**Hand-over after the visit to a contract electronics assembler**

They solder leaded parts on strips of small boards by hand and cannot find the staff. They want a benchtop soldering gantry with two irons, each with its own solder wire and temperature control, so that two equal boards are soldered at once. We expect to sell 200 a year at a middle price.

**Work**
- Each iron covers 300 x 300 mm and moves 100 mm up and down. The machine carries 8 kg of work.
- Three strips are loaded at a time, each 180 x 50 x 1.6 mm, located on 2 mm pins 172 mm apart on its centre line.
- Boards repeat every 70 mm now, and up to 140 mm on other jobs. Setters change this by hand.
- Approach angle is set by hand: 25° sideways to either hand, and 20° fore and aft, one way being enough.
- Joint heights vary by 3 mm over a load. No tip may press harder than 8 N.
- Positions repeat within 0.1 mm.

**Pace and solder**
- 600 mm/s level, 300 mm/s vertically, wire at 50 mm/s.
- Wire of 0.6 to 1.0 mm, on reels with a 14 mm bore, up to 80 mm across and 70 mm long.
- 150 W per iron, 400 °C at the tip, tips earthed. Operators change a tip with one spanner and leave the lead alone.

**Place**
- Bench space 1,000 mm wide and 750 mm deep, under a shelf at 900 mm, including everything that swings. Two people lift it: 50 kg at most.
- One 230 V socket, 1,000 W at most.
- Two shifts a day, with flux fume and solder spatter. The customer supplies the enclosure and the extraction.
- The stop button must cut all drives. The irons must not drop, and nothing may restart until someone resets it.

The designer's answer:

**What the brief amounts to**

The load on the table is 8 kg of work plus about 3 kg of table and fixture, so 11 kg. I plan on 5 m/s², which reaches 600 mm/s in 36 mm. That needs 11 x 5 = 55 N plus friction. The tips only touch the work, so stiffness matters more than strength.

**1. The table moves and the bridge stands still**

A moving bridge would carry beam, carriage, feeders, heads and reels, about 20 kg. It would need 20 x 5 = 100 N and a drive at each side. A moving table needs 55 N and one drive. It costs depth: a 322 mm fixture with 300 mm of travel sweeps 622 mm, which the bench allows.

**2. One vertical slide for both irons**

Two slides would add a motor, brake, rail and driver. The boards are equal, so both irons make the same move. The heads therefore share one crossbar and are spaced by hand from 60 to 160 mm, held by collars on an 8 mm rod. The price is that both tips always come down together.

**3. Belts on all three axes**

A screw of 10 mm lead would have to turn at 3,600 rpm for 600 mm/s, too fast for a stepper. A 20-tooth pulley of 3 mm pitch moves 60 mm a turn, so 600 rpm is enough.

| Axis | Needed | Available at the belt, at low speed |
|---|---|---|
| Y | 55 N plus friction | 2π x 0.8 N m / 0.06 m = 84 N |
| X, about 11 kg with 0.5 kg reels | 55 N plus friction | 84 N |
| Z, about 2.7 kg | 21 N unbalanced + 13 N = 34 N | 84 N |

- The NEMA 23 motors give 1.2 N m at their peak, or 126 N, but torque falls with speed. Before release their curve at 24 V and 600 rpm must show 0.53 N m plus friction; if not, the drivers need a higher voltage from a supply of their own, with a fuse block rated for it. At 6,400 steps a turn, one step is 0.0094 mm.
- X and Y each run on two 15 mm rails. The carriage is 92 mm long, so 300 mm of travel needs 392 mm of rail; I take 400. Pulley, idler and fork then fit a base 470 mm wide.
- Urethane stops meet the X and Y carriages 2 mm past the end of travel, and the Z guide blocks 8 mm past it.

**4. A slide that stays up without power**

The slide weighs about 26 N and a belt does not hold it. A power-off brake of 1 N m gives 105 N. A tension spring of 0.245 N/mm, 100 mm free, pulls 5 N at the top, 17 N at mid-stroke and 29 N at the bottom. It carries most or all of the weight where the soldering is done.

**5. Tips that rest and do not push**

A rigid head could press with the motor's peak of 126 N. Each head instead floats 4 mm on a small slide, and a micrometer head sets its lower stop. The spring adds only 0.074 N/mm x 6.5 mm = 0.5 N to a head of about 4 N. An angle plate with two arc slots gives ±30° sideways and −5° to +25° fore and aft.

**6. Keeping 400 °C out of the holder**

The heating element lies inside the tip. A stainless sleeve, 13 mm outside with a 0.5 mm wall, holds the tip to a cold barrel. Over about 18 mm it conducts 0.016 W/mm K x 19.6 mm² x 345 K / 18 mm = 6 W. With the heater's stem and the air I allow 10 W and expect about 55 °C at the holder. One brass nut frees sleeve and tip, once the wire nozzle is drawn back.

**7. Feeders ride on the carriage**

Feeders on the frame would need tubes longer by the 300 mm of X travel, with more drag on soft wire. On the carriage, about 500 mm of PTFE tube at the right and 700 mm at the left is enough. The cost is some 4 kg on X with reels. Two geared, grooved rollers of 10 mm radius get 0.28 / 0.010 = 28 N from the motor, but a spring pinches the wire with only 1.2 N/mm x 7.5 mm = 9 N, so in a jam the wire slips sooner. An optical sensor sees the bare wire and reports an empty reel or a jam.

**8. Frame and sway**

The columns are 26 x 100 mm hollow sections outside the base, so they take none of the table's width. Sideways they are the soft part. With 42 N each, both ends held and 364 mm free, they move 42 x 364³ / (12 x 69,000 x 89,400) = 0.03 mm. This happens while accelerating, so a soldering program must wait before the tips come down.

**9. Spatter**

The Y rails lie under a full-length raised cover. The carriage comes out through a gap at each side, so solder from above cannot fall on the guides. X and Z have shallow channel covers. None of these is a seal, so the wipers of the guide blocks face the flux dust.

**10. Fixture**

The nest is phenolic laminate, which stands heat and does not scratch boards. Its bay is 1.4 mm deep, so a 1.6 mm board stands 0.2 mm proud and the clamp frame presses on it. Two sprung turn buttons release the frame. Its bars cover narrow bands, up to 8 mm wide, along the strips' edges, where no joint can be reached; the buyer must say whether any lies there.

**11. Power, stop and leads**

- A 24 V, 350 W supply feeds five drivers through a relay. The stop button and the enable rocker lie in series with the relay's coil. Once out, it stays out until the reset button is pressed. Reset alone must not set the axes moving while a hand may be near the irons, so the card homes them only after a new press of the start button, the first on the console.
- Each iron has its own 48 V, 200 W supply and a cut-out at 520 °C, in a station hung on a column.
- Eight leads, 31.5 mm side by side, lie in a drag chain 36 mm wide inside.

**How it is made at 200 a year**

- **Extrusions, 6063-T6:** side rails, columns, beam, Z body, Y bed, Y cover and feeder angles. Screw ports and slots come with the section. Rail seats are milled in one set-up. The Z body needs only 60 m a year and is a weak case for a die.
- **Milled 6061-T6:** carriages, end blocks, saddles and holders, shaped for two or three set-ups.
- **Laser-cut plate and sheet:** members, covers and panels. Inside bend radius equals thickness, and tabs have relief cuts.
- **Turned:** stainless barrels, sleeves and rollers; brass nuts; aluminium spindles.
- **Routed laminate:** the fixture. Wear parts in acetal are milled or turned.
- **Bought:** motors, rails, belts, bearings, drivers, supplies, tips, heaters, switches and chain.

**Order of assembly**

1. Join side rails and Y bed to the front member, slide in the nut bars, and close the rear.
2. Press each idler bush into its loose bearing, then the bearing into the idler by its outer ring, so that no pressing force crosses the balls. Build the Y axis.
3. Fit the floor with its electrics. Press the table's dowels on the press, not over the guides; then fit the Y cover, table and fixture.
4. Set the columns on their dowels, slide in the station brackets, add the beam, and build the X axis. Hang the stations.
5. Build Z, crossbar, heads and open feeders.
6. Lay the chain, plug in the leads, then close the covers.
7. Test earth, stop and brake; level the tips.

For service, each deck panel draws out rearward after one screw, and a hatch opens to the X motor.

**Check against the brief**

- Field 300 x 300 x 100 mm for each iron: met. The fields are offset by the spacing, so at 70 mm both share 230 mm. Fore and aft the field runs from 200 mm ahead of the table's middle to 100 mm behind it, so large work is set 50 mm forward.
- 8 kg: not shown until the motor's curve is checked, as in decision 3.
- Three strips on pins: met for boards with their parts on top. If the buyer's joints face the other way, the nest needs pockets deeper than its 1.6 mm; to be asked. The grooves under the leads are 0.8 mm deep, so longer leads are cropped first.
- Pitch 70 to 140 mm: met, 60 to 160 mm.
- Angles: met, ±30° and 25°. A 25° tilt one way lifts the tip 28 mm, which the setter takes up by sliding the barrel.
- 3 mm height variation: met by 4 mm of float, if the micrometer lifts the head by 1 mm at most. As drawn, the tip reaches only 1.2 mm below the board's face, so the barrel must be set lower for low joints.
- 8 N at the tip: to be tested; about 5 N expected at rest. A 0.4 kg head landing at 300 mm/s brings 0.018 J, or 18 N over 1 mm of give, so Z must slow down before contact.
- 0.1 mm repeatability: to be tested. There are no encoders, so lost steps show only at the next homing.
- 600 and 300 mm/s: to be tested at full load. Wire at 50 mm/s: to be tested.
- Wire 0.6 to 1.0 mm and the reels: met, with a 1.2 mm needle and a 13 x 85 mm spindle. Changing a reel means undoing one screw.
- 150 W: met, 3.1 A of 4.4 A. 400 °C: to be tested. Earthed tips: met, through stem and lead; resistance to be tested.
- Tip change with one spanner: met. The sleeve, 6.5 mm in radius, and the nut, 10 mm, must come down past the nozzle's end, 5.7 mm from the axis. A socket screw on the nozzle would need a hex key as well, so a steel thumb screw grips it. With the iron cold, the nozzle is drawn back at least 6 mm by hand. The lead stays alone. The thumb screw's hold against the push of the wire has to be tested.
- Bench: met. Depth is about 665 mm, or 695 mm with 300 mm work set forward. Width is 780 mm standing and about 860 mm with the left wire tube's swing. Height is 775 mm with full-size reels.
- 50 kg: 45 kg estimated, to be weighed.
- One socket, 1,000 W: met, about 800 W; with all supplies full, 750 W / 0.85 = 880 W.
- No drop, reset: met by design, 105 N of brake against 21 N; brake to be tested. Stop: open. A welded relay contact would leave the drives live, and the card senses only the coil, so a second, monitored relay is needed.
- Two-shift life in flux: to be tested.
- Cost: not costed.

Raw edges of the sheet covers need careful deburring.

design.py (build123d, millimetres) builds the pieces and their assembly, and ends with product, the parts list, where each made piece names the folder of its shop programs. Its other words: bodies: what moves as one, the first standing still; joins: how the copies of a body hold; joints: a tree, each at 0 in the pose drawn; stops: copies that meet at the end of a range; loops: pins that close a linkage; couples: gears, screws, belts and cables; springs: their two ends; cables: drawn only; order: each copy with the way it comes from, and how far; show: about six seconds of the product at work; carries: the load of its use; yearly: how many are made in a year; spec: the ratings, loads, sizes and flows of such a product; drives: what moves each axis; tools: tool points with their payload. Part 1 of 5:

FILE: design.py
"""Benchtop soldering robot: two irons on one Z slide, a fixed bridge (X) and a moving table (Y)."""

import math
from functools import cache, partial
from itertools import product as combinations

from build123d import *


# ---------------------------------------------------------------- sizes

# Threads and stock
PITCH = {2: 0.4, 2.5: 0.45, 3: 0.5, 4: 0.7, 5: 0.8, 6: 1, 8: 1.25}
CLEAR = {2.5: 2.9, 3: 3.4, 4: 4.5, 5: 5.5, 6: 6.6}
HEAD_BORE = {3: 6.2, 4: 7.6, 5: 9.5, 6: 11}
CLINCH_HOLE = {3: 4.2, 4: 5.4}
SHEET, BRACKET_T, LEAD_IN, WASHER_T, PLAIN_WASHER_T = 1.5, 3, 0.3, 0.5, 0.8
DOWEL_D, DOWEL_L, DOWEL_DEPTH, DOWEL_FIT = 4, 12, 8, 0.03  # pressed this deep into one piece, a slip fit in the other

# Base
BASE_W, BASE_L, BASE_H, FOOT_H = 470, 526, 120, 15
HALF, DECK = BASE_W / 2, FOOT_H + BASE_H
SIDE_W, DECK_GROOVE, GROOVE_DEPTH = 27, (116.4, 118.5), 5
DECK_LIP, DECK_SCREW_DROP = 11.5, 7
SIDE_SLOTS, TOP_SLOT_X = (25, 108), -17
SIDE_PORT_X, SIDE_PORTS = -18, (25, 101)  # screw ports of the extrusion
FOOT_X, FOOT_Y = HALF - 13.5, (45, BASE_L - 45)
FLOOR_W, FLOOR_SCREW_X, FLOOR_SCREW_Y = 415, 202, (18, 181, 345, 508)
FRONT_T, REAR_T, NUT_BAR_T = 12, 8, 6  # cross members and the columns' nut bars
PANEL_W, PANEL_Z, PANEL_SCREW_X, PANEL_SCREW_Z = 404, (20, 104), 195, (27, 97)
FAN_X, FAN_Z, FAN_PITCH, INLET_X, INLET_PITCH, OUTLET_X, SIGNAL_Z = 100, 62, 50, -120, 40, 165, 39
DUCT_Y, DUCT_Z, DUCT_SIZE, DUCT_R = 457, 79, (32, 44), 8  # cable way from the base into each column

# Console
SLOPE_TOP, NOSE_Y, NOSE_Z, KICK_Y = -20, -69, (74, 95.5), -53
CHEEK_T, CHEEK_SCREW_Z, KICK_SCREW_Y, KICK_SCREW_Z = 2, (48, 110), -43, (31, 61)
HOOD_HALF = HALF - CHEEK_T
SLOPE = math.degrees(math.atan2(DECK - NOSE_Z[1], SLOPE_TOP - NOSE_Y))
TAB_HALF, TAB_W, TAB_SCREW_AT, TAB_SCREW_DEPTH = 25, 16, 20, 10
CONTROL_X = [-59 + 46 * i for i in range(6)]
BUTTON_X, STOP_X = CONTROL_X[:4] + CONTROL_X[5:], CONTROL_X[4]
SOCKET_X, SOCKET_PITCH, ROCKER_X, KICK_Z, ROCKER_HOLE = -153, 25, (76, 153), 38, (28, 22)

# Electrics on the floor
SUPPLY_AT, SUPPLY_SIZE, SUPPLY_HOLES = (-130, 350), (115, 215, 30), (25, 75)
DRIVER_X, DRIVER_Y, DRIVER_PITCH = 125, [62 + 84 * i for i in range(5)], 112
CARD_AT, CARD_SIZE, CARD_SCREW_X, CARD_SCREW_Y, STANDOFF_H, BOARD_T = (-110, 120), (150, 100), (-70, 0, 70), 45, 8, 1.6
CARD_PLUGS = {"supply": (-57, 42), "fan": (-45, 42), "Z home": (-32, 42), "right feeder": (-15, 42), "left feeder": (15, 42), "X home": (31, 42), "relay": (54, 43),
              "pendant": (-57, -42), "Y home": (-42, -42), "enable": (-29, -42), **{f"control {k}": (x, -42) for k, x in enumerate((-14, 11, 22, 33, 46, 59), 1)},
              **{f"driver {k}": (67, y) for k, y in enumerate(range(-32, 33, 16), 1)},
              "left station": (-68, -29), "right station": (-56, -29), "brake": (48, -33), "cleaner": (-12, -32)}
RELAY_AT, TERMINAL_AT, FUSES_AT, RELAY_PITCH, TERMINAL_PITCH, FUSES_PITCH, FUSES_H = (10, 200), (-20, 350), (-125, 206), 68, 88, 100, 30
EARTH_AT, BOND_AT, PANEL_EARTH_X, KICK_EARTH_Y, HOOD_EARTH_AT = (-40, 500), (45, 420), -70, -32, (-40, -59)
STATION_EARTH_AT, COVER_EARTH_AT = (-8, -110), (46, 70)

# Bridge
COLUMN_W, COLUMN_Y, COLUMN_D, COLUMN_SLOT = 26, 397, 100, 17
COLUMN_SLOTS = (COLUMN_Y + COLUMN_SLOT, COLUMN_Y + COLUMN_D - COLUMN_SLOT)
COLUMN_X, COLUMN_PORTS, COLUMN_BORE = HALF + COLUMN_W / 2, (434, 488), 10
COLUMN_LIP, SLOT_BAR_T, COLUMN_DOWEL_Z, BEAM_DOWEL_Y = 1.8, 4, 98, 479
BEAM_Z, BEAM_H, BEAM_WEB_Y = 549, 100, 421
COLUMN_H, BEAM_HALF, BEAM_D = BEAM_Z - BEAM_H / 2 - FOOT_H, HALF + COLUMN_W - 2 * SHEET, COLUMN_Y + COLUMN_D - BEAM_WEB_Y
CAP_SCREW_X, CAP_SCREW_PITCH, HATCH_PITCH, BEAM_GLAND_X, BEAM_KEY_WAY = 240, 46, 68, 130, 10.8

# The three belt axes. In an axis's own frame x runs along the travel
WEB_T, LIP_H, LIP_V = 6, 14, 47
RAIL_PITCH, BLOCK_H, BLOCK_HOLES, CARRIAGE_T = 40, 16, (10, 12.5), 8
CARRIAGE_TOP = BLOCK_H + CARRIAGE_T
RAIL_W, SEAT_H, SHOULDER_W = 15, 1.5, 2.5  # a pad under each rail is milled down to its seat, and leaves a shoulder
COVER_H, COVER_FLANGE, COVER_SCREW_V, END_BLOCK_H = 33, 6.5, 15.5, 26
PULLEY_TEETH, BELT_PITCH, PULLEY_R, BELT_T, BELT_SPAN = 20, 3, 9.17, 1.5, (4.5, 13.5)  # HTD 3M, 9 wide
MOTOR_HOLES, MOTOR_PILOT, MOTOR_L, MOTOR_SOCKET, BRAKE_L = 47.14 / 2, 38.1, 56, 36, 25  # NEMA 23
FORK_BACK, FORK_H, FORK_T, FORK_SCREWS, TENSION_V, TENSION_SEAT, TENSION_PLAY = 21, 18, 3, (-13, 13), 4, 9, 2.5
AXLE_D, FORK_MOUTH = 3, 0.5
CLAMP_HALF, CLAMP_FLOOR, BLOCK_SEAT, STOP_THREAD, BUMPER_D = 21, 3, 1.5, 5, 24
CLAMP_SCREW_U, SENSOR_V, SENSOR_SCREWS, SENSOR_TAIL, FLAG_SCREWS, FLAG_L, FLAG_BLADE = 8, 40, (9, 15.5), (6.4, 12), (23, 30), 19, 15
RAIL_L = dict(X=400, Y=400, Z=200)
RAILS_V = dict(X=(-30, 30), Y=(-30, 30), Z=(-14,))
BLOCK_U = dict(X=25, Y=25, Z=22)
CARRIAGE_U = {a: u + 21 for a, u in BLOCK_U.items()}
BELT_V = dict(X=0, Y=0, Z=15)
MOTOR_U = dict(X=211, Y=211, Z=130)
IDLER_U = dict(X=-211, Y=-211, Z=-100)
SHOULDER_U = dict(X=180, Y=180, Z=90)
STOP_U = dict(X=210, Y=210, Z=107)
STOP_V = dict(X=-32, Y=-32, Z=-22)
HOME = dict(X=-1, Y=-1, Z=1)
SENSOR_U = dict(X=210, Y=210, Z=108)
ENDS_U = dict(X=(-HALF, HALF), Y=(-237, 263), Z=(-125, 155))
END_T = dict(X=BEAM_HALF - HALF, Y=10, Z=10)
END_SCREW = dict(X=(5, 42), Y=(4, 36), Z=(4, 36))
TRAVEL = dict(X=300, Y=300, Z=100)
POSE = dict(X=15, Y=-124, Z=0)
Y_MIDDLE, BED_Z, BED_HALF, BED_PORT = 250, 131, 60, (48, -18)
DECK_X, DECK_HALF = (HALF - SIDE_W + BED_HALF - GROOVE_DEPTH) / 2, (HALF - SIDE_W - BED_HALF + GROOVE_DEPTH) / 2 - 0.3
Y_COVER_H, Y_CAP_T, Y_CAP_SCREWS = 36, 3, ((42, 11), (56, 31.5))
Y_RISER, Y_RISER_H, TABLE_SCREW_U = (62, 72), 49, 37.5
X_COVER_W, X_COVER_SCREW_U, X_RISER, X_RISER_H = 80, 254, (46, 55), 44
Z_WEB_Y, Z_BODY_U, Z_BODY_D, Z_BODY_SCREW_V, Z_BODY_DOWEL_V, Z_COVER_W = 349, (-135, 165), 28, 38, 27, 82
Z_RISER, Z_RISER_H, Z_PLATE_SCREW_V, Z_PLATE_SCREW_U = (43, 53.5), 66, 48, (-36, 0, 36)
RELIEF_L, RELIEF_W, RELIEF_H, RELIEF_R = 13, 20, 3, 3.5  # under the Z carriage, where it runs over the idler's fork
BALANCE_V, BALANCE_U, BALANCE_D, BALANCE_WIRE, POST_GROOVE = 37, (-34, 141), 14, 1.3, 8

# Drag chain
LINK_PITCH, LINK_H, LINK_W, LINK_INSIDE, LINK_TURN, LINKS, LINKS_LYING = 24, 18, 44, 36, 30, 14, 4
CHAIN_X, CHAIN_Y, CHAIN_PAD, CHAIN_SCREW = 56, 456, 0.5, (18, 10)
CHAIN_WAY_X, CHAIN_WAY, CHAIN_WAY_R, CHAIN_BRACKET_T = CHAIN_X - 50, (40, 40), 6, 4
CHAIN_Z = BEAM_Z + BEAM_H / 2 + CHAIN_PAD + LINK_H / 2
CHAIN_RISE = LINK_PITCH / math.sin(math.radians(LINK_TURN / 2))

# Table and fixture
TABLE_SIZE, TABLE_GRID, TABLE_DOWEL_X, FIXTURE_SCREW = (180, 150, 10), 25, 37.5, 50
FIXTURE_SIZE, NEST_SIZE, NEST_BAY, NEST_DEPTH = (260, 322, 8), (236, 160, 9), 92, 1.4  # a 1.6 board stands proud, so that the frame presses on it
CORNER_L, CORNER_W, CORNER_T, CORNER_SCREW, CORNER_SEAT = 40, 11, 8, 19, 4
FRAME_D, FRAME_T, FRAME_WINDOW, FRAME_REBATE, FRAME_DOWEL = 70, 8, (90, -29, 21), 3, (103, -25)
KNOB_AT, KNOB_SIZE, KNOB_H, KNOB_HUB, KNOB_SLOT, KNOB_RAMP = (109, -3), (19, 11), 7, 9, (11.6, 20), 1
KNOB_LIFT, KNOB_POCKET, KNOB_SPRING = 1, 5.5, (6, 0.7)
STRIP_PITCH, STRIP_PIN_X, STRIP_PIN, NEST_KEY_AT = 52, 86, (2, 6), (-103, 10)

# Z plate, from the middle of the Z carriage, and crossbar
Z_PLATE_T, Z_PLATE_TOP, Z_PLATE_WAIST, Z_PLATE_TAB, Z_PLATE_REBATE = 12, 43, -41, (22, -149), 5
WINDOW_W, WINDOW_Z = 52, (-82, 32)
BAR_L, BAR_H, BAR_T, BAR_Y, BAR_Z, BAR_SCREWS = 210, 50, 10, 266, 408, (12, (0, 16))
BAR_RAIL_L, BAR_RAIL_PITCH, BAR_RAIL_Z, ROD_D, ROD_Y, ROD_Z = 195, 25, -15, 8, -12, 16
ROD_END_T, ROD_END_SCREW_Z, COLLAR_D, COLLAR_L = 8, (4, 17), 14, 8

# Heads, from the middle of the four screws on a head plate
HEAD_X, HEAD_Y, HEAD_Z = dict(left=-30, right=58), 234, BAR_Z + BAR_RAIL_Z
SADDLE_Y, SADDLE_WING, SADDLE_LUG, SADDLE_TOP, SADDLE_HOLES = (14, 19), 30, 9, 38, (7.5, 10)
HEAD_PLATE_W, HEAD_PLATE_T, FLOAT_HOLES, FLOAT_RAIL_L, FLOAT_RAIL_PITCH, FLOAT, FLOAT_SEAT = 28, 5, (9.5, 5), 50, 30, 4, 3
MICROMETER_Y, MICROMETER_Z, FLOAT_POSTS = 10, (42, 48), (14, -33)
TILT_AT, TILT_R, TILT_RANGE, ANGLE_T, ANGLE_HALF = (9, -46), 19, 30, 5, 19
EAR_X, EAR_Y, LEAN_AT, LEAN_R, LEAN_RANGE = -22, -44, (-20, -59), 18, (-5, 25)
IRON_AT, HOLDER_D, HOLDER_Z, HOLDER_SCREW_Y, HOLDER_SCREW_Z = (-37, -34), 30, (-65, -24), -12.5, (-51, -39)
HOLDER_SEAT, HOLDER_SLIT, POST_D, FLOAT_POST_D, SIDE_SCREW_Z, SIDE_SPACER_L = 7, 2, 5, 2.5, 0, 4
FLOAT_SPRING, LEVER_SPRING = (5, 0.45), (7, 0.7)  # outside, wire
BARREL_D, BARREL_Z, SLEEVE_THREAD, TIP_Z, TIP_D = 17, (-95, 29), (16, 1), -137, 10
NUT_D, NUT_FLATS, NUT_Z, SLEEVE_D, SLEEVE_Z = 20, 18, (-101, -89), 13, (-118, BARREL_Z[0])
SLEEVE_WALL, SLEEVE_LIP, SLEEVE_FLANGE = 0.5, 1.5, 3.5
HEATER_D, HEATER_Z, STEM_WALL, HEATER_BASE_Z, BARREL_BORE, IRON_SOCKET_L, CORD_GRIP_D = 6.5, (-128, -110), 0.3, (-22, -10), 10.2, 18, 7
RING_D, RING_Z, NOZZLE_ROD_Y, NOZZLE_ROD_D, NOZZLE_ROD_L = 43, (-77, -68), -17, 4, 36
SWIVEL_Z, SWIVEL_D, SWIVEL_HALF, NOZZLE_LINK_T = -99, 8, 10, 3
NOZZLE_RISE, NOZZLE_GAP, NOZZLE_L, NOZZLE_GRIP = 35, 7, 74, 42
LOW_SWIVEL = (-(NOZZLE_GAP + NOZZLE_GRIP) * math.cos(math.radians(NOZZLE_RISE)), TIP_Z + 1 + (NOZZLE_GAP + NOZZLE_GRIP) * math.sin(math.radians(NOZZLE_RISE)))
NOZZLE_LINK_L = math.dist(LOW_SWIVEL, (NOZZLE_ROD_Y, SWIVEL_Z))

# Feeders, from the middle of the carriage, the face of the feeder plate and the height of the rollers
FEEDER_Y, FEEDER_Z, FEEDER_PLATE_X, FEEDER_PLATE_Z, FEEDER_PLATE_T = 347, 636, (55, 134), (-66, 112), 8
SPINDLE_AT, SPINDLE_D, SPINDLE_L, SPINDLE_THREADS, REEL_NUT_L = (109, 99), 13, 85, (14, 12), 10
BOX_X, BOX_Y, BOX_Z, SKIRT_Y, SKIRT_Z, INNER_T, OUTER_T = (59, 119), -72, (-33, 48), -47, -56, 8, 8
WALL_X = (BOX_X[0] + INNER_T / 2, BOX_X[1] - OUTER_T / 2)
BOX_SCREW_Z, WALL_SCREW_Z, SKIRT_SCREW_Y, LID_SCREWS = (-8, 27), (-28, 34), -30, ((-23, 35), (-37, -31))
FEEDER_ANGLE_SCREW, FEEDER_ANGLE_T, FEEDER_ANGLE_L, FEEDER_LEAD, CHAIN_BRACKET_SCREWS = (76, 21, 13), 4, 42, (92, 35), ((63, 128), 105)
FEEDER_WAY = (24, 14)
WIRE_X, WIRE_Y, GEAR_MODULE, GEAR_TEETH, GEAR_W, ROLLER_L = 131.5, -38, 1, 20, 4, 17.8
ROLLER_R, ROLLER_X, ARM_X, ARM_T = GEAR_MODULE * GEAR_TEETH / 2, 123.4, 119.3, 4
GEAR_BORE, GEAR_BACKLASH, GEAR_RELIEF, ROLLER_PLAY = 9.99, 0.1, 1, 0.1
FEED_MOTOR_HOLES, FEED_MOTOR_PILOT, FEED_MOTOR_SOCKET = 15.5, 22, 30  # NEMA 17
PIVOT_AT, PIVOT_D, LEVER_X, LEVER_W, LEVER_OPEN, LEVER_WINDOW = (-59, -26), 6, 78, 20, 3, (-3.5, 7)
WHEEL_Y, WHEEL_Z, OUTLET_Z, OUTLET_SCREW_Y, GUIDE_Z = -32.5, (24.5, 42), -25, (-30, -23), (-29, 17)
JAM_SCREWS, JAM_SEAT, PLUG_AT = ((-41, -49), (-19, -39)), 6, (127.5, -42)
JAM_TAIL_Z, LENS_Z, LENS_D, TUBE_SEAT, GUIDE_DIMPLE = -39, -41, 3.2, 7, 0.5

# Temperature stations, from the middle of the fascia
STATION_X, STATION_Y, STATION_Z, STATION_W, STATION_D, STATION_H = 328, 402, 335, 120, 140, 300
FASCIA_SCREW_X, FASCIA_SCREW_Z, DISPLAY_Z, KEY_X, KEY_Z, POWER_AT = 52, (-142, 42, 142), (75.5, 92.5), (-20.5, 0, 20.5), 43, (32, -41)
DISPLAY_SIZE, DISPLAY_ROWS = (40.2, 16), 12.7  # type 4401AS, four digits of 0.4 inch
STATION_BOARD_Z, STATION_BOARD_SIZE, STATION_BOARD_HOLES = 70, (90, 96), (40, 43)
STATION_SUPPLY_AT, CASE_SCREW_Y, CASE_SCREW_Z = (78, -30), (11, 130), (-120, 120)
STATION_INLET_AT, STATION_SOCKETS = (20, -105), {"iron": (20, -55), "ready": (-6, -55)}
STATION_PLUGS = {"supply": (-4, 40), "iron": (22, 40), "ready": (24, -42)}
BRACKET_Z, BRACKET_H, BRACKET_SLOT_Z, BRACKET_SCREW = 403, 120, 50, (20, 40)

# ---------------------------------------------------------------- features

UP, DOWN, RIGHT, LEFT, BACK, FRONT = (0, 0, 1), (0, 0, -1), (1, 0, 0), (-1, 0, 0), (0, 1, 0), (0, -1, 0)
CUT = Mode.SUBTRACT


def pm(half, middle=0):
    return middle - half, middle + half


def row(pitch, count):
    return [pitch * (i - (count - 1) / 2) for i in range(count)]


def on(normal, x, y, z):
    """Places on a face with this outward normal; a coordinate with several values makes a pattern."""
    values = [v if isinstance(v, (list, tuple)) else [v] for v in (x, y, z)]
    return [Plane(p, x_dir=BACK if abs(normal[0]) > 0.5 else RIGHT, z_dir=normal).location for p in combinations(*values)]


def within(frame, places):
    return [frame * p for p in places]


def rect(a, b, radius=0):
    return [(a[0], b[0], radius), (a[1], b[0], radius), (a[1], b[1], radius), (a[0], b[1], radius)]


def symmetric(points):
    """An outline from its half on the positive side of the first coordinate."""
    return [*points, *[(-a, *rest) for a, *rest in reversed(points)]]


def across(axis, at):
    """The sketch plane across an axis: (y, z) for x, (x, z) for y, (x, y) for z."""
    return {"x": Plane.YZ.offset(at), "y": Plane.XZ.offset(-at), "z": Plane.XY.offset(at)}[axis]


def pad(axis, span, sketch, mode=Mode.ADD):
    extrude(across(axis, span[0]) * sketch, span[1] - span[0], dir={"x": RIGHT, "y": BACK, "z": UP}[axis], mode=mode)


def outline(points):
    """A sketch through corners (a, b) or (a, b, radius)."""
    with BuildSketch() as sketch:
        Polygon(*[p[:2] for p in points], align=None)
        for radius in {p[2] for p in points if len(p) > 2 and p[2]}:
            corners = [p[:2] for p in points if p[2:] == (radius,)]
            fillet([v for v in sketch.vertices() if any(math.dist((v.X, v.Y), c) < 1e-5 for c in corners)], radius)
    return sketch.sketch


def prism(axis, span, points, mode=Mode.ADD):
    pad(axis, span, outline(points), mode)


def block(x, y, z, mode=Mode.ADD):
    prism("z", z, rect(x, y), mode)


def slots(axis, span, centres, length, width, angle=0, mode=CUT):
    with BuildSketch() as sketch:
        with Locations(*centres):
            SlotOverall(length, width, rotation=angle)
    pad(axis, span, sketch.sketch, mode)


def arc_slot(axis, span, centre, radius, start, end, width):
    with BuildSketch() as sketch:
        SlotArc(Edge.make_circle(radius, Plane((*centre, 0)), start, end), width)
    pad(axis, span, sketch.sketch, CUT)


def folded(axis, span, points, t):
    """Sheet bent along an axis, inside radius t. The points trace one face; the metal lies to their left."""
    ways = [(Vector(*b) - Vector(*a)).normalized() for a, b in zip(points, points[1:])]
    near, far = [], []
    for point, before, after in zip(points, [ways[0], *ways], [*ways, ways[-1]]):
        mitre = Vector(-before.Y - after.Y, before.X + after.X) * (t / (1 + before.dot(after)))
        turn = before.cross(after).Z
        radii = (0, 0) if abs(turn) < 1e-9 else (2 * t, t) if turn > 0 else (t, 2 * t)
        near.append((*point, radii[0]))
        far.append((point[0] + mitre.X, point[1] + mitre.Y, radii[1]))
    prism(axis, span, near + far[::-1])


def turned(profile, mode=Mode.ADD):
    """A revolve of (radius, z) corners about z."""
    revolve(Plane.XZ * outline(profile), Axis.Z, mode=mode)


def boss(places, d, height):
    with Locations(*places):
        Cylinder(d / 2, height, align=(Align.CENTER, Align.CENTER, Align.MIN))


def holes(places, d, depth):
    with Locations(*places):
        Cylinder(d / 2, depth, align=(Align.CENTER, Align.CENTER, Align.MAX), mode=CUT)


def lead_in(places, d):
    with Locations(*places):
        Cone(d / 2, d / 2 + LEAD_IN, LEAD_IN, align=(Align.CENTER, Align.CENTER, Align.MAX), mode=CUT)


def bores(places, d, depth):
    """Holes for a fit, chamfered at the mouth."""
    holes(places, d, depth)
    lead_in(places, d)


def dowelled(places, d, depth):
    """Blind reamed holes, with the drill a little deeper."""
    bores(places, d, depth)
    holes(places, round(d) - 0.25, depth + 1.5)


def tapped(places, m, depth):
    """Blind threads, with the tap drill three pitches deeper."""
    holes(places, m, depth)
    holes(places, m - PITCH[m], depth + 3 * PITCH[m])


def counterbored(places, m, head_depth, depth):
    holes(places, CLEAR[m], depth)
    holes(places, HEAD_BORE[m], head_depth)


def countersunk(places, m, depth):
    holes(places, CLEAR[m], depth)
    with Locations(*places):
        Cone(m / 2, 1.12 * m, 0.62 * m, align=(Align.CENTER, Align.CENTER, Align.MAX), mode=CUT)


def hexagon(flats, span, mode=Mode.ADD):
    r = flats / math.sqrt(3)
    prism("z", span, [(r * math.cos(k * math.pi / 3), r * math.sin(k * math.pi / 3)) for k in range(6)], mode)


def tee(a, b, opening, lip, width, depth, inward, swap=False):
    """A T-slot whose mouth lies at (a, b) and which runs along the first coordinate, or the second if swapped."""
    half = [(opening / 2, 0), (opening / 2, lip), (width / 2, lip), (width / 2, lip + depth)]
    return [(a + s, b + inward * d) if swap else (a + inward * d, b + s) for s, d in symmetric(half)]


def mirrored(piece):
    with BuildPart() as p:
        add(piece)
        mirror(about=Plane.YZ, mode=Mode.REPLACE)
    return p.part


# ---------------------------------------------------------------- base

def side_rail_section():
    lip, ledge = -SIDE_W - GROOVE_DEPTH, -SIDE_W - 12
    with BuildSketch() as s:
        add(outline([(0, 0, 1), (0, BASE_H, 1), (lip, BASE_H), (lip, DECK_GROOVE[1]), (-SIDE_W, DECK_GROOVE[1]), (-SIDE_W, DECK_GROOVE[0]), (lip, DECK_GROOVE[0]),
                     (lip, 114), (-SIDE_W, 114), (-SIDE_W, 6.5), (ledge, 6.5), (ledge, SHEET), (-SIDE_W, SHEET), (-SIDE_W, 0)]))
        for z in SIDE_SLOTS:
            add(outline(tee(0, z, 6.6, 3, 12.6, NUT_BAR_T + 1, -1)), mode=CUT)
        add(outline(tee(TOP_SLOT_X, BASE_H, 5, 2, 8.4, 4, -1, swap=True)), mode=CUT)
        for chamber in (6, 16), (34, 94):
            add(outline(rect((3 - SIDE_W, -3), chamber, 2)), mode=CUT)
        with Locations(*[(SIDE_PORT_X, z) for z in SIDE_PORTS]):
            Circle(2.5, mode=CUT)
    return s.sketch


@cache
def make_right_side_rail():
    with BuildPart() as p:
        pad("y", (0, BASE_L), side_rail_section())
        holes(on(FRONT, SIDE_PORT_X, 0, SIDE_PORTS) + on(BACK, SIDE_PORT_X, BASE_L, SIDE_PORTS), 6, 16)
        prism("x", (-SIDE_W, 0), rect(pm(DUCT_SIZE[0] / 2, DUCT_Y), pm(DUCT_SIZE[1] / 2, DUCT_Z - FOOT_H), DUCT_R), CUT)
        holes(on(DOWN, FOOT_X - HALF, FOOT_Y, 0), 6, 6)
        dowelled(on(RIGHT, 0, COLUMN_PORTS, COLUMN_DOWEL_Z), DOWEL_D - DOWEL_FIT, DOWEL_DEPTH)
        holes(on(DOWN, FLOOR_SCREW_X - HALF, FLOOR_SCREW_Y, SHEET), 4, 5)
    return p.part


def make_left_side_rail():
    return mirrored(make_right_side_rail())


def frame_screws(normal, y):
    """Where a cross member is screwed to the side rails and the Y bed."""
    return on(normal, pm(HALF + SIDE_PORT_X), y, [FOOT_H + z for z in SIDE_PORTS]) + on(normal, pm(BED_PORT[0]), y, BED_Z + BED_PORT[1])


def deck_screws(y):
    return on(BACK, pm(DECK_X), y, FOOT_H + DECK_GROOVE[0] - DECK_SCREW_DROP)


def make_front_member():
    with BuildPart() as p:
        prism("y", (-FRONT_T, 0), rect(pm(HOOD_HALF), (FOOT_H + 2, DECK - 2), 2))
        prism("y", (-FRONT_T, 0), rect(pm(195), (30, 101), 8), CUT)
        holes(frame_screws(FRONT, -FRONT_T), CLEAR[6], FRONT_T)
        tapped(on(RIGHT, HOOD_HALF, -FRONT_T / 2, CHEEK_SCREW_Z) + on(LEFT, -HOOD_HALF, -FRONT_T / 2, CHEEK_SCREW_Z), 3, 8)
    return p.part


def make_rear_member():
    with BuildPart() as p:
        prism("y", (0, REAR_T), rect(pm(HALF), (FOOT_H, DECK), 1))
        prism("y", (0, REAR_T), rect(pm(186), (28, 96), 6), CUT)
        for x in pm(DECK_X):
            block(pm(DECK_HALF + 0.8, x), (0, REAR_T), (FOOT_H + DECK_GROOVE[0] - 2, DECK), CUT)  # the deck panels draw out here
        holes(deck_screws(REAR_T), 3, REAR_T)
        holes(frame_screws(BACK, REAR_T), CLEAR[6], REAR_T)
        holes(on(BACK, pm(PANEL_SCREW_X), REAR_T, PANEL_SCREW_Z), 4, REAR_T)
    return p.part


def inlet_opening(span, x, z):
    prism("y", span, rect(pm(14.5, x), pm(24, z), 2), CUT)
    holes(on(BACK, pm(INLET_PITCH / 2, x), span[1], z), CLINCH_HOLE[3], SHEET)


def make_rear_panel():
    with BuildPart() as p:
        prism("y", (0, SHEET), rect(pm(PANEL_W / 2), PANEL_Z, 3))
        inlet_opening((0, SHEET), INLET_X, FAN_Z)
        slots("y", (0, SHEET), [(FAN_X, FAN_Z + z) for z in row(7, 7)], 40, 4)
        holes(on(BACK, pm(PANEL_SCREW_X), SHEET, PANEL_SCREW_Z) + on(BACK, pm(FAN_PITCH / 2, FAN_X), SHEET, pm(FAN_PITCH / 2, FAN_Z)), CLEAR[4], SHEET)
        holes(on(BACK, PANEL_EARTH_X, SHEET, FAN_Z), 4, SHEET)
        holes(on(BACK, pm(OUTLET_X), SHEET, (FAN_Z, SIGNAL_Z)), 12.4, SHEET)
    return p.part


def make_deck_panel():
    """Lies in two grooves; with one screw out of its rear lip it draws back and opens the electrics."""
    back = BASE_L + REAR_T + SHEET
    with BuildPart() as p:
        folded("x", pm(DECK_HALF), [(back, -DECK_LIP), (back, SHEET), (0.3, SHEET)], SHEET)
        holes(on(BACK, 0, back, -DECK_SCREW_DROP), CLEAR[3], SHEET)
    return p.part


def floor_screws(z):
    """Where the drivers, the relay, the terminal block and the fuse block are screwed down."""
    return (on(UP, pm(DRIVER_PITCH / 2, DRIVER_X), DRIVER_Y, z) + on(UP, RELAY_AT[0], pm(RELAY_PITCH / 2, RELAY_AT[1]), z)
            + on(UP, TERMINAL_AT[0], pm(TERMINAL_PITCH / 2, TERMINAL_AT[1]), z) + on(UP, pm(FUSES_PITCH / 2, FUSES_AT[0]), FUSES_AT[1], z))


def card_screws(z):
    return on(UP, CARD_SCREW_X, pm(CARD_SCREW_Y), z)


def make_floor():
    with BuildPart() as p:
        prism("z", (0, SHEET), rect(pm(FLOOR_W / 2), (0.5, BASE_L - 0.5), 2))
        slots("z", (0, SHEET), [(x - 70, 35) for x in row(12, 14)], 40, 4, 90)
        holes(on(DOWN, pm(FLOOR_SCREW_X), FLOOR_SCREW_Y, 0) + on(DOWN, pm(SUPPLY_HOLES[0], SUPPLY_AT[0]), pm(SUPPLY_HOLES[1], SUPPLY_AT[1]), 0), CLEAR[4], SHEET)
        holes(floor_screws(SHEET) + within(Pos(*CARD_AT), card_screws(SHEET)), CLINCH_HOLE[3], SHEET)
        holes(on(UP, *EARTH_AT, SHEET) + on(UP, *BOND_AT, SHEET), 4, SHEET)
    return p.part


def make_nut_bar():
    with BuildPart() as p:
        prism("x", (-NUT_BAR_T, 0), rect(pm(COLUMN_D / 2 - 5), pm(6), 1))
        holes(on(RIGHT, 0, pm(COLUMN_D / 2 - COLUMN_SLOT), 0), 6, NUT_BAR_T)
    return p.part


def make_slot_bar():
    with BuildPart() as p:
        prism("z", (-SLOT_BAR_T, 0), rect(pm(3.5), pm(BRACKET_SLOT_Z + 6), 1))
        holes(on(UP, 0, pm(BRACKET_SLOT_Z), 0), 4, SLOT_BAR_T)
    return p.part


def make_motion_card():
    with BuildPart() as p:
        prism("z", (0, BOARD_T), rect(pm(CARD_SIZE[0] / 2), pm(CARD_SIZE[1] / 2)))
        holes(card_screws(BOARD_T), 3.2, BOARD_T)
    return p.part


# ---------------------------------------------------------------- console

SLOPE_FACE = Pos(0, (SLOPE_TOP + NOSE_Y) / 2, (DECK + NOSE_Z[1]) / 2) * Rot(SLOPE, 0, 0)


def slope_point(along, depth):
    return tuple((SLOPE_FACE * Pos(0, along, -depth)).position)[1:]


def hood_screws(x):
    return [place for s in (-1, 1) for place in on((s, 0, 0), s * x, pm(TAB_SCREW_AT), -TAB_SCREW_DEPTH)]


def kick_screws(x):
    return [place for s in (-1, 1) for place in on((s, 0, 0), s * x, KICK_SCREW_Y - KICK_Y, KICK_SCREW_Z)]


def make_hood():
    """Built on its sloping face, which has a tab at each end for the cheeks."""
    def level(y, z):
        return tuple((SLOPE_FACE.inverse() * Pos(0, y, z)).position)[1:]

    with BuildPart() as p:
        face = [(0, DECK), (SLOPE_TOP, DECK), (NOSE_Y, NOSE_Z[1]), (NOSE_Y, NOSE_Z[0]), (KICK_Y + SHEET, NOSE_Z[0])]
        folded("x", pm(HOOD_HALF), [level(*corner) for corner in face], SHEET)
        for side in 1, -1:
            block((side * (HOOD_HALF - 4), side * HOOD_HALF), pm(TAB_HALF + 1), (-SHEET, 0), CUT)  # bend reliefs
        folded("y", pm(TAB_HALF), [(HOOD_HALF, -TAB_W), (HOOD_HALF, 0), (-HOOD_HALF, 0), (-HOOD_HALF, -TAB_W)], SHEET)
        holes(on(UP, BUTTON_X, 0, 0), 19.2, SHEET)
        holes(on(UP, STOP_X, 0, 0), 16.2, SHEET)
        holes(hood_screws(HOOD_HALF), CLINCH_HOLE[3], SHEET)
        holes(within(SLOPE_FACE.inverse(), on(DOWN, *HOOD_EARTH_AT, NOSE_Z[0])), 4, SHEET)
    return p.part


def make_kick_panel():
    face, tab = (0, SHEET), (25, NOSE_Z[0] - 5)
    with BuildPart() as p:
        folded("x", pm(HOOD_HALF), [(0, NOSE_Z[0] - 0.3), (0, FOOT_H), (-KICK_Y - 0.3, FOOT_H)], SHEET)
        for side in 1, -1:
            block((side * (HOOD_HALF - 4), side * HOOD_HALF), face, (tab[0] - 1, tab[1] + 1), CUT)  # bend reliefs
        folded("z", tab, [(-HOOD_HALF, TAB_W), (-HOOD_HALF, 0), (HOOD_HALF, 0), (HOOD_HALF, TAB_W)], SHEET)
        for x in ROCKER_X:
            prism("y", face, rect(pm(ROCKER_HOLE[0] / 2, x), pm(ROCKER_HOLE[1] / 2, KICK_Z)), CUT)
        prism("y", face, rect(pm(9.8, SOCKET_X), pm(5.6, KICK_Z), 2), CUT)
        holes(on(FRONT, pm(SOCKET_PITCH / 2, SOCKET_X), 0, KICK_Z), CLEAR[2.5], SHEET)
        holes(kick_screws(HOOD_HALF), CLINCH_HOLE[3], SHEET)
        holes(on(DOWN, 0, KICK_EARTH_Y - KICK_Y, FOOT_H), 4, SHEET)
    return p.part


def cheek_screws(normal, x):
    tabs = [place for along in pm(TAB_SCREW_AT) for place in on(normal, x, *slope_point(along, TAB_SCREW_DEPTH))]
    return tabs + on(normal, x, KICK_SCREW_Y, KICK_SCREW_Z) + on(normal, x, -FRONT_T / 2, CHEEK_SCREW_Z)


def make_cheek():
    with BuildPart() as p:
        prism("x", pm(CHEEK_T / 2), [(0, DECK), (SLOPE_TOP, DECK, 3), (NOSE_Y, NOSE_Z[1], 3), (NOSE_Y, NOSE_Z[0], 3), (KICK_Y, NOSE_Z[0], 1), (KICK_Y, FOOT_H, 3), (0, FOOT_H)])
        holes(cheek_screws(RIGHT, CHEEK_T / 2), CLEAR[3], CHEEK_T)
    return p.part


# ---------------------------------------------------------------- belt axes

def rail_screws(axis, z):
    return on(UP, row(RAIL_PITCH, RAIL_L[axis] // RAIL_PITCH), RAILS_V[axis], z)


def motor_screws(axis, z):
    return on(DOWN, pm(MOTOR_HOLES, MOTOR_U[axis]), pm(MOTOR_HOLES, BELT_V[axis]), z)


def fork_screws(axis, z):
    return on(UP, IDLER_U[axis] + FORK_SCREWS[0], pm(FORK_SCREWS[1], BELT_V[axis]), z)


def stop_places(axis, z):
    return on(UP, pm(STOP_U[axis]), STOP_V[axis], z)


def sensor_place(axis):
    return Rot(0, 0, 90 - 90 * HOME[axis]) * Pos(SENSOR_U[axis], -SENSOR_V, 0)


def end_screws(axis, z):
    low, high = ENDS_U[axis]
    return on(UP, (low - END_T[axis] / 2, high + END_T[axis] / 2), pm(END_SCREW[axis][1]), z)


def block_screws(axis, z):
    return [s for u in pm(BLOCK_U[axis]) for v in RAILS_V[axis] for s in on(UP, pm(BLOCK_HOLES[0], u), pm(BLOCK_HOLES[1], v), z)]


def flag_place(axis):
    return Rot(0, 0, 90 - 90 * HOME[axis]) * Pos(CARRIAGE_U[axis], 0, BLOCK_H + CARRIAGE_T / 2)


def rail_pads(axis):
    """Each rail's shoulder, on its side toward the belt, and the pad of the extrusion from which shoulder and seat are milled."""
    for v in RAILS_V[axis]:
        way = math.copysign(1, v)
        edge = v - way * RAIL_W / 2
        yield sorted((edge - way * SHOULDER_W, edge)), sorted((edge - way * SHOULDER_W, edge + way * (RAIL_W + 0.5)))


def with_pads(section, axis):
    with BuildSketch() as s:
        add(section)
        for _, span in rail_pads(axis):
            add(outline(rect(span, (0, SEAT_H))))
    return s.sketch


def rail_seats(axis, length):
    """The seats and shoulders of an axis are milled in one set-up, and are masked when it is coated."""
    for shoulder, span in rail_pads(axis):
        block(length, span, (0, SEAT_H), CUT)
        block(pm(SHOULDER_U[axis]), shoulder, (0, SEAT_H))


def drive_holes(axis):
    """What every axis has in its web: threads for rails, stops, fork, sensor, end blocks and motor, and the motor's pilot."""
    holes(rail_screws(axis, 0) + fork_screws(axis, 0) + within(sensor_place(axis), on(UP, SENSOR_SCREWS, 0, 0)), 3, WEB_T)
    holes(stop_places(axis, 0), STOP_THREAD, WEB_T)
    holes(end_screws(axis, 0), END_SCREW[axis][0], WEB_T)
    holes(motor_screws(axis, -WEB_T), 4, WEB_T)
    holes([sensor_place(axis)], SENSOR_TAIL[0] + 0.6, WEB_T)
    holes(on(UP, MOTOR_U[axis], BELT_V[axis], 0), MOTOR_PILOT + 0.1, WEB_T)


def carriage(axis, riser, height):
    """A plate on the guide blocks, with a riser at each side that passes the cover."""
    prism("x", pm(CARRIAGE_U[axis]), symmetric([(riser[1], BLOCK_H), (riser[1], height), (riser[0], height), (riser[0], CARRIAGE_TOP)]))
    counterbored(block_screws(axis, CARRIAGE_TOP), 3, BLOCK_SEAT, CARRIAGE_T)
    holes(on(UP, pm(CLAMP_SCREW_U), BELT_V[axis], CARRIAGE_TOP), CLEAR[4], CARRIAGE_T)
    tapped(within(flag_place(axis), on(RIGHT, 0, [-v for v in FLAG_SCREWS], 0)), 3, 5.5)


def end_block(axis, width):
    """Closes an axis and carries its cover; at the idler's end two screws draw the fork toward it."""
    t, (m, v) = END_T[axis], END_SCREW[axis]
    prism("x", (-t, 0), symmetric([(width / 2, 0), (width / 2, END_BLOCK_H), (28, END_BLOCK_H), (28, COVER_H - SHEET)]))
    counterbored(on(UP, -t / 2, pm(v), END_BLOCK_H), m, 6, END_BLOCK_H)
    seat = IDLER_U[axis] - FORK_BACK - TENSION_SEAT - ENDS_U[axis][0]
    counterbored(on(LEFT, -t, pm(TENSION_V, BELT_V[axis]), FORK_H / 2), 3, t + seat, t)


def channel_cover(span, width):
    folded("x", span, [(width / 2, -COVER_FLANGE), (width / 2, 0), (-width / 2, 0), (-width / 2, -COVER_FLANGE)], SHEET)


CLAMP_SLOT, CLAMP_TEETH, TOOTH_D = (PULLEY_R - 0.05, PULLEY_R + BELT_T + 0.05), row(BELT_PITCH, 2 * CLAMP_HALF // BELT_PITCH - 1), 2


def make_belt_clamp():  # holds six teeth of each end of the belt, and the carriage closes its slot
    with BuildPart() as p:
        prism("z", (BELT_SPAN[0] - CLAMP_FLOOR, BLOCK_H), rect(pm(CLAMP_HALF), (-6, 13.5), 1))
        block(pm(CLAMP_HALF), CLAMP_SLOT, (BELT_SPAN[0], BLOCK_H), CUT)
        holes(on(UP, CLAMP_TEETH, CLAMP_SLOT[0], BLOCK_H), TOOTH_D, BLOCK_H - BELT_SPAN[0])
        holes(on(UP, pm(CLAMP_SCREW_U), 0, BLOCK_H), 4, BLOCK_H - BELT_SPAN[0] + CLAMP_FLOOR)
    return p.part


def make_idler_fork():  # locked through the slots in its foot once the belt is taut
    u, v = FORK_SCREWS
    with BuildPart() as p:
        prism("x", (-FORK_BACK, 6), symmetric([(v + 4.5, 0), (v + 4.5, FORK_T), (8, FORK_T), (8, FORK_H)]))
        block((-14, 6), pm(8), (FORK_T, FORK_H - FORK_T), CUT)
        slots("z", (0, FORK_T), [(u, side) for side in pm(v)], CLEAR[3] + 2 * TENSION_PLAY, CLEAR[3])
        chamfer([edge for edge in p.faces().sort_by(Axis.X)[-2:].edges().filter_by(Axis.Y) if 0 < edge.center().Z < FORK_H and abs(edge.center().Y) < 1], FORK_MOUTH)
        bores(on(UP, 0, 0, FORK_H), AXLE_D - DOWEL_FIT, FORK_H)
        holes(on(LEFT, -FORK_BACK, pm(TENSION_V), FORK_H / 2), 3, 9)
    return p.part


IDLER_BORE, IDLER_W = 12.99, 11
IDLER_PROFILE = [(IDLER_BORE / 2, 0), (12, 0), (12, 0.8), (PULLEY_R, 0.8), (PULLEY_R, 10.2), (12, 10.2), (12, IDLER_W),
                 (IDLER_BORE / 2, IDLER_W), (IDLER_BORE / 2, 7), (5.75, 7), (5.75, 4), (IDLER_BORE / 2, 4)]


def make_idler():  # seats for two 695 bearings
    with BuildPart() as p:
        turned(IDLER_PROFILE)
        lead_in(on(UP, 0, 0, IDLER_W) + on(DOWN, 0, 0, 0), IDLER_BORE)
    return p.part


BUSH_BORE, BUSH_R = AXLE_D / 2 + 0.015, 2.503  # k5 in the bearing
BUSH_PROFILE = [(BUSH_BORE, -0.45), (3.6, -0.45), (3.6, 0), (BUSH_R, 0), (BUSH_R, IDLER_W / 2 - LEAD_IN), (BUSH_R - LEAD_IN, IDLER_W / 2), (BUSH_BORE, IDLER_W / 2)]


def make_idler_bush():  # one is pressed into each bearing; they meet in the middle, and their flanges keep the idler off the fork
    with BuildPart() as p:
        turned(BUSH_PROFILE)
    return p.part


def make_home_flag():  # its blade stays in the sensor's beam as far as the stop
    blade = -SENSOR_V - 0.5
    with BuildPart() as p:
        folded("z", pm(CARRIAGE_T / 2), [(0, -18), (0, blade), (FLAG_L, blade)], 1)
        block((FLAG_L - FLAG_BLADE, FLAG_L), (blade, blade + 1), (-12, 0))
        holes(on(RIGHT, 1, [-v for v in FLAG_SCREWS], 0), CLEAR[3], 1)
    return p.part


# Y

def y_bed_section():
    v, w = BED_PORT
    low, high = (z + FOOT_H - BED_Z for z in DECK_GROOVE)
    with BuildSketch() as s:
        add(outline(symmetric([(v - 2, -WEB_T, 1), (v - 2, w), (v + 2, w), (v + 2, -WEB_T, 1), (BED_HALF, -WEB_T), (BED_HALF, low), (BED_HALF - GROOVE_DEPTH, low),
                               (BED_HALF - GROOVE_DEPTH, high), (BED_HALF, high), (BED_HALF, LIP_H), (BED_HALF - 3, LIP_H), (BED_HALF - 3, 5), (52, 5), (52, 0)])))
        with Locations((v, w), (-v, w)):
            Circle(6)
            Circle(2.5, mode=CUT)
    return with_pads(s.sketch, "Y")


Y_BED_SPAN = (-Y_MIDDLE, BASE_L - Y_MIDDLE)
Y_COVER_SPAN = (Y_BED_SPAN[0] + Y_CAP_T, Y_BED_SPAN[1] - Y_CAP_T)


def make_y_bed():
    with BuildPart() as p:
        pad("x", Y_BED_SPAN, y_bed_section())
        rail_seats("Y", Y_BED_SPAN)
        holes(on(LEFT, Y_BED_SPAN[0], pm(BED_PORT[0]), BED_PORT[1]) + on(RIGHT, Y_BED_SPAN[1], pm(BED_PORT[0]), BED_PORT[1]), 6, 16)
        drive_holes("Y")
    return p.part


def y_cover_section():
    return outline(symmetric([(52, Y_COVER_H - 2.5, 1), (52, Y_COVER_H - 9), (BED_HALF, Y_COVER_H - 9), (BED_HALF, Y_COVER_H, 1)]))


def make_y_cover():
    v, w = Y_CAP_SCREWS[1]
    with BuildPart() as p:
        pad("x", Y_COVER_SPAN, y_cover_section())
        tapped(on(LEFT, Y_COVER_SPAN[0], pm(v), w) + on(RIGHT, Y_COVER_SPAN[1], pm(v), w), 3, 7)
    return p.part


def y_cap_screws():
    return [s for v, w in Y_CAP_SCREWS for s in on(LEFT, -Y_CAP_T, pm(v), w)]


def make_y_cap():
    with BuildPart() as p:
        prism("x", (-Y_CAP_T, 0), symmetric([(51.5, 0), (51.5, 5.5), (BED_HALF - 3.5, 5.5), (BED_HALF - 3.5, LIP_H + 0.5), (BED_HALF, LIP_H + 0.5), (BED_HALF, Y_COVER_H, 1)]))
        holes(y_cap_screws(), CLEAR[3], Y_CAP_T)
    return p.part

def make_y_end_block():
    with BuildPart() as p:
        end_block("Y", 2 * LIP_V - 0.6)
        holes(on(LEFT, -END_T["Y"], pm(Y_CAP_SCREWS[0][0]), Y_CAP_SCREWS[0][1]), 3, END_T["Y"])
    return p.part


def make_y_carriage():
    with BuildPart() as p:
        carriage("Y", Y_RISER, Y_RISER_H)
        tapped(on(UP, pm(TABLE_SCREW_U), pm(sum(Y_RISER) / 2), Y_RISER_H), 5, 13)
    return p.part


def make_table():
    w, d, t = TABLE_SIZE
    with BuildPart() as p:
        prism("z", (0, t), rect(pm(w / 2), pm(d / 2), 4))
        holes(on(UP, row(TABLE_GRID, 7), row(TABLE_GRID, 5), t), 5, t)
        counterbored(on(UP, pm(sum(Y_RISER) / 2), pm(TABLE_SCREW_U), t), 5, 5.5, t)
        bores(on(UP, pm(TABLE_DOWEL_X), 0, t), 4.97, t)
    return p.part


def corner_places():
    x, y = NEST_SIZE[0] / 2 + 0.1, NEST_SIZE[1] / 2 + 0.1
    return [Pos(a, b, FIXTURE_SIZE[2]) * Rot(0, 0, 90 * k) for k, (a, b) in enumerate([(x, y), (-x, y), (-x, -y), (x, -y)])]


def corner_screws(z):
    return on(UP, -CORNER_SCREW, CORNER_W / 2, z) + on(UP, CORNER_W / 2, -CORNER_SCREW, z)


def make_fixture_base():
    w, d, t = FIXTURE_SIZE
    with BuildPart() as p:
        prism("z", (0, t), rect(pm(w / 2), pm(d / 2), 4))
        holes([s for corner in corner_places() for s in within(corner, corner_screws(0))], 4, t)
        countersunk(on(UP, pm(FIXTURE_SCREW), pm(FIXTURE_SCREW), t), 5, t)
        bores(on(DOWN, -TABLE_DOWEL_X, 0, 0), 5.03, t)
        slots("z", (0, t), [(TABLE_DOWEL_X, 0)], 8, 5.1)
        bores(on(UP, *NEST_KEY_AT, t), 4.97, t)
    return p.part


def make_fixture_corner():
    w, leg = CORNER_W, CORNER_W - CORNER_L
    with BuildPart() as p:
        prism("z", (0, CORNER_T), [(w, w, 3), (leg, w, 2), (leg, 0, 2), (0, 0, 2.6), (0, leg, 2), (w, leg, 2)])
        counterbored(corner_screws(CORNER_T), 4, CORNER_SEAT, CORNER_T)
    return p.part


def strip_pins(z):
    return on(UP, pm(STRIP_PIN_X), row(STRIP_PITCH, 3), z)


def make_nest():
    """A bay for three strips of boards, each on two pins, with a groove under each row of leads. A pin in the base lets it in one way round only."""
    w, d, t = NEST_SIZE
    bay = t - NEST_DEPTH
    with BuildPart() as p:
        prism("z", (0, t), rect(pm(w / 2), pm(d / 2), 4))
        block(pm(NEST_BAY), pm(d / 2), (bay, t), CUT)
        slots("z", (bay - 0.8, bay), [(x, y) for x in pm(35) for y in row(8, 19)], 52, 3.4)
        for x, y in combinations(row(70, 3), row(STRIP_PITCH, 3)):
            prism("z", (bay - 1.6, bay), rect(pm(6, x), pm(19, y), 3.2), CUT)
        holes(strip_pins(bay), STRIP_PIN[0], STRIP_PIN[1] - NEST_DEPTH)
        holes(on(UP, pm(KNOB_AT[0]), KNOB_AT[1], t), 4.6, t)
        holes(on(UP, pm(FRAME_DOWEL[0]), FRAME_DOWEL[1], t), 4, t)
        holes(on(UP, *NEST_KEY_AT, t), CLEAR[5], t)
    return p.part


def make_clamp_frame():
    """Lifts off over the two knobs when they are turned in line with its slots."""
    x, front, back = FRAME_WINDOW
    with BuildPart() as p:
        prism("z", (0, FRAME_T), rect(pm(NEST_SIZE[0] / 2), pm(FRAME_D / 2), 4))
        for knob in pm(KNOB_AT[0]):
            prism("z", (0, FRAME_T), rect(pm(KNOB_SLOT[0] / 2, knob), pm(KNOB_SLOT[1] / 2, KNOB_AT[1]), 3.2), CUT)
        chamfer([edge for wire in p.faces().sort_by(Axis.Z)[-1].inner_wires() for edge in wire.edges()], KNOB_RAMP)
        prism("z", (0, FRAME_T), rect(pm(x), (front, back), 3.2), CUT)
        prism("z", (FRAME_T - FRAME_REBATE, FRAME_T), rect(pm(x + 6), (back - 8, FRAME_D), 5.2), CUT)  # room for the tips over the rear bar
        slots("z", (FRAME_T - FRAME_REBATE, FRAME_T), [(side, front + 7) for side in pm(x - 4)], 24, 11)  # finger holds
        holes(on(UP, pm(FRAME_DOWEL[0]), (FRAME_DOWEL[1], 28), FRAME_T), 4.3, FRAME_T)
        holes(on(UP, pm(FRAME_DOWEL[0] - 3), FRAME_DOWEL[1] + 9, FRAME_T), 2.8, FRAME_T)
    return p.part


def make_fixture_knob():
    """A turn button. A quarter turn carries it up the slot's chamfers on to the frame, where the spring in its pocket presses it down."""
    hub = FRAME_T - 0.3
    with BuildPart() as p:
        prism("z", (0, KNOB_H), rect(pm(KNOB_SIZE[0] / 2), pm(KNOB_SIZE[1] / 2), 4))
        boss(on(DOWN, 0, 0, 0), KNOB_HUB, hub)
        holes(on(UP, 0, 0, KNOB_H), 4.1, KNOB_H + hub)
        holes(on(UP, 0, 0, KNOB_H), KNOB_SPRING[0] + 0.5, KNOB_POCKET)
    return p.part


KNOB_SPRING_L = KNOB_POCKET + KNOB_LIFT


def make_knob_spring():
    return coil(*KNOB_SPRING, KNOB_SPRING_L)


# X

def column_section():
    w, slot = COLUMN_W, [y - COLUMN_Y for y in COLUMN_SLOTS]
    port = [y - COLUMN_Y for y in COLUMN_PORTS]
    with BuildSketch() as s:
        add(outline(rect((0, w), (0, COLUMN_D), 1.5)))
        for y in slot:
            add(outline(tee(0, y, 4.4, COLUMN_LIP, 7.6, SLOT_BAR_T + 1, 1)), mode=CUT)
            add(outline(tee(w, y, 4.4, COLUMN_LIP, 7.6, SLOT_BAR_T + 1, -1)), mode=CUT)
        for chamber in (2.5, slot[0] - 6), (slot[0] + 6, port[0] - 5), (port[0] + 5, slot[1] - 6):
            add(outline(rect((2.5, w - 2.5), chamber, 2)), mode=CUT)
        with Locations(*[(w / 2, y) for y in port]):
            Circle(2.5, mode=CUT)
    return s.sketch


@cache
def make_right_column():
    with BuildPart() as p:
        pad("z", (0, COLUMN_H), column_section())
        holes(on(UP, COLUMN_W / 2, [y - COLUMN_Y for y in COLUMN_PORTS], COLUMN_H), 6, 18)
        counterbored(on(RIGHT, COLUMN_W, [y - COLUMN_Y for y in COLUMN_SLOTS], SIDE_SLOTS), 6, COLUMN_BORE, COLUMN_W)
        dowelled(on(LEFT, 0, [y - COLUMN_Y for y in COLUMN_PORTS], COLUMN_DOWEL_Z), DOWEL_D + DOWEL_FIT, DOWEL_L - DOWEL_DEPTH + 1)
        bores(on(UP, COLUMN_W / 2, BEAM_DOWEL_Y - COLUMN_Y, COLUMN_H), DOWEL_D - DOWEL_FIT, DOWEL_DEPTH)
        prism("x", (0, 4), rect(pm(DUCT_SIZE[0] / 2, DUCT_Y - COLUMN_Y), pm(DUCT_SIZE[1] / 2, DUCT_Z - FOOT_H), DUCT_R), CUT)
    return p.part


def make_left_column():
    return mirrored(make_right_column())


def beam_section():
    v = BEAM_H / 2
    with BuildSketch() as s:
        add(outline(symmetric([(v, -BEAM_D, 1.5), (v, LIP_H, 1), (LIP_V, LIP_H, 1), (LIP_V, 0)])))
        add(outline(rect(pm(v - 4), (3 - BEAM_D, -WEB_T), 1)), mode=CUT)
    return with_pads(s.sketch, "X")


def behind_web(y):
    return BEAM_WEB_Y - y


def make_beam():
    top, wall = BEAM_H / 2, 4
    with BuildPart() as p:
        pad("x", pm(BEAM_HALF), beam_section())
        rail_seats("X", pm(BEAM_HALF))
        for side in 1, -1:
            block((side * HALF, side * BEAM_HALF), pm(top), (0, LIP_H), CUT)
            prism("y", (-top, wall - top), rect(pm(8.5, side * COLUMN_X), pm(DUCT_SIZE[0] / 2, behind_web(DUCT_Y)), 3.5), CUT)
        drive_holes("X")
        ports = [behind_web(y) for y in COLUMN_PORTS]
        holes(on(FRONT, pm(COLUMN_X), -top, ports), CLEAR[6], wall)
        holes(on(BACK, pm(COLUMN_X), top, ports), BEAM_KEY_WAY, wall)
        bores(on(FRONT, -COLUMN_X, -top, behind_web(BEAM_DOWEL_Y)), DOWEL_D + DOWEL_FIT, wall)
        slots("y", (-top, wall - top), [(COLUMN_X, behind_web(BEAM_DOWEL_Y))], DOWEL_D + 3, DOWEL_D + 0.06)
        holes(on(BACK, pm(CAP_SCREW_X), top, behind_web(COLUMN_Y + COLUMN_D / 2 + CAP_SCREW_PITCH / 2)), 3, wall)
        tapped(on(BACK, pm(CAP_SCREW_X), top, behind_web(COLUMN_Y + COLUMN_D / 2 - CAP_SCREW_PITCH / 2)), 3, 5.5)
        holes(on(BACK, CHAIN_X - CHAIN_SCREW[0], top, pm(CHAIN_SCREW[1], behind_web(CHAIN_Y))), 3, wall)
        prism("y", (top - wall, top), rect(pm(CHAIN_WAY[0] / 2, CHAIN_WAY_X), pm(CHAIN_WAY[1] / 2, behind_web(CHAIN_Y)), CHAIN_WAY_R), CUT)  # the leads rise to the chain
        prism("z", (-BEAM_D, 3 - BEAM_D), rect(pm(30, MOTOR_U["X"]), pm(30), 6), CUT)  # the motor goes in here
        holes(on(DOWN, pm(HATCH_PITCH / 2, MOTOR_U["X"]), pm(HATCH_PITCH / 2), -BEAM_D), 3, 3)
        holes(on(DOWN, pm(BEAM_GLAND_X), 0, -BEAM_D), 12.4, 3)
    return p.part


def make_beam_cap():
    with BuildPart() as p:
        folded("y", pm(COLUMN_D / 2), [(0, -BEAM_H + 0.3), (0, SHEET), (-COLUMN_W - 2, SHEET)], SHEET)
        holes(on(UP, CAP_SCREW_X - HALF - COLUMN_W, pm(CAP_SCREW_PITCH / 2), SHEET), CLEAR[3], SHEET)
    return p.part


def make_motor_hatch():
    with BuildPart() as p:
        prism("z", (-SHEET, 0), rect(pm(40), pm(40), 4))
        slots("z", (-SHEET, 0), [(0, y) for y in row(8, 5)], 44, 3.5)
        holes(on(UP, pm(HATCH_PITCH / 2), pm(HATCH_PITCH / 2), 0), CLEAR[3], SHEET)
    return p.part


def make_x_end_block():
    with BuildPart() as p:
        end_block("X", BEAM_H)
        tapped(on(UP, HALF - X_COVER_SCREW_U, pm(COVER_SCREW_V), COVER_H - SHEET), 3, 7)
    return p.part


def make_x_cover():
    with BuildPart() as p:
        channel_cover(pm(HALF + COLUMN_W), X_COVER_W)
        holes(on(UP, pm(X_COVER_SCREW_U), pm(COVER_SCREW_V), 0), CLEAR[3], SHEET)
    return p.part


def body_dowels():
    """Two places, corner to corner, on the X carriage's risers."""
    return [(s * Z_BODY_DOWEL_V, s * sum(X_RISER) / 2) for s in (-1, 1)]


def make_x_carriage():
    with BuildPart() as p:
        carriage("X", X_RISER, X_RISER_H)
        tapped(on(UP, pm(Z_BODY_SCREW_V), pm(sum(X_RISER) / 2), X_RISER_H), 5, 10)
        dowelled([place for u, v in body_dowels() for place in on(UP, u, v, X_RISER_H)], DOWEL_D - DOWEL_FIT, DOWEL_DEPTH)
    return p.part


# Z

def z_body_section():
    v, foot, toe = BEAM_H / 2, -Z_BODY_D + 4, Z_BODY_DOWEL_V - 5
    return with_pads(outline(symmetric([(44, -WEB_T), (44, foot), (toe, foot), (toe, -Z_BODY_D), (v, -Z_BODY_D, 1), (v, LIP_H, 1), (LIP_V, LIP_H, 1), (LIP_V, 0)])), "Z")
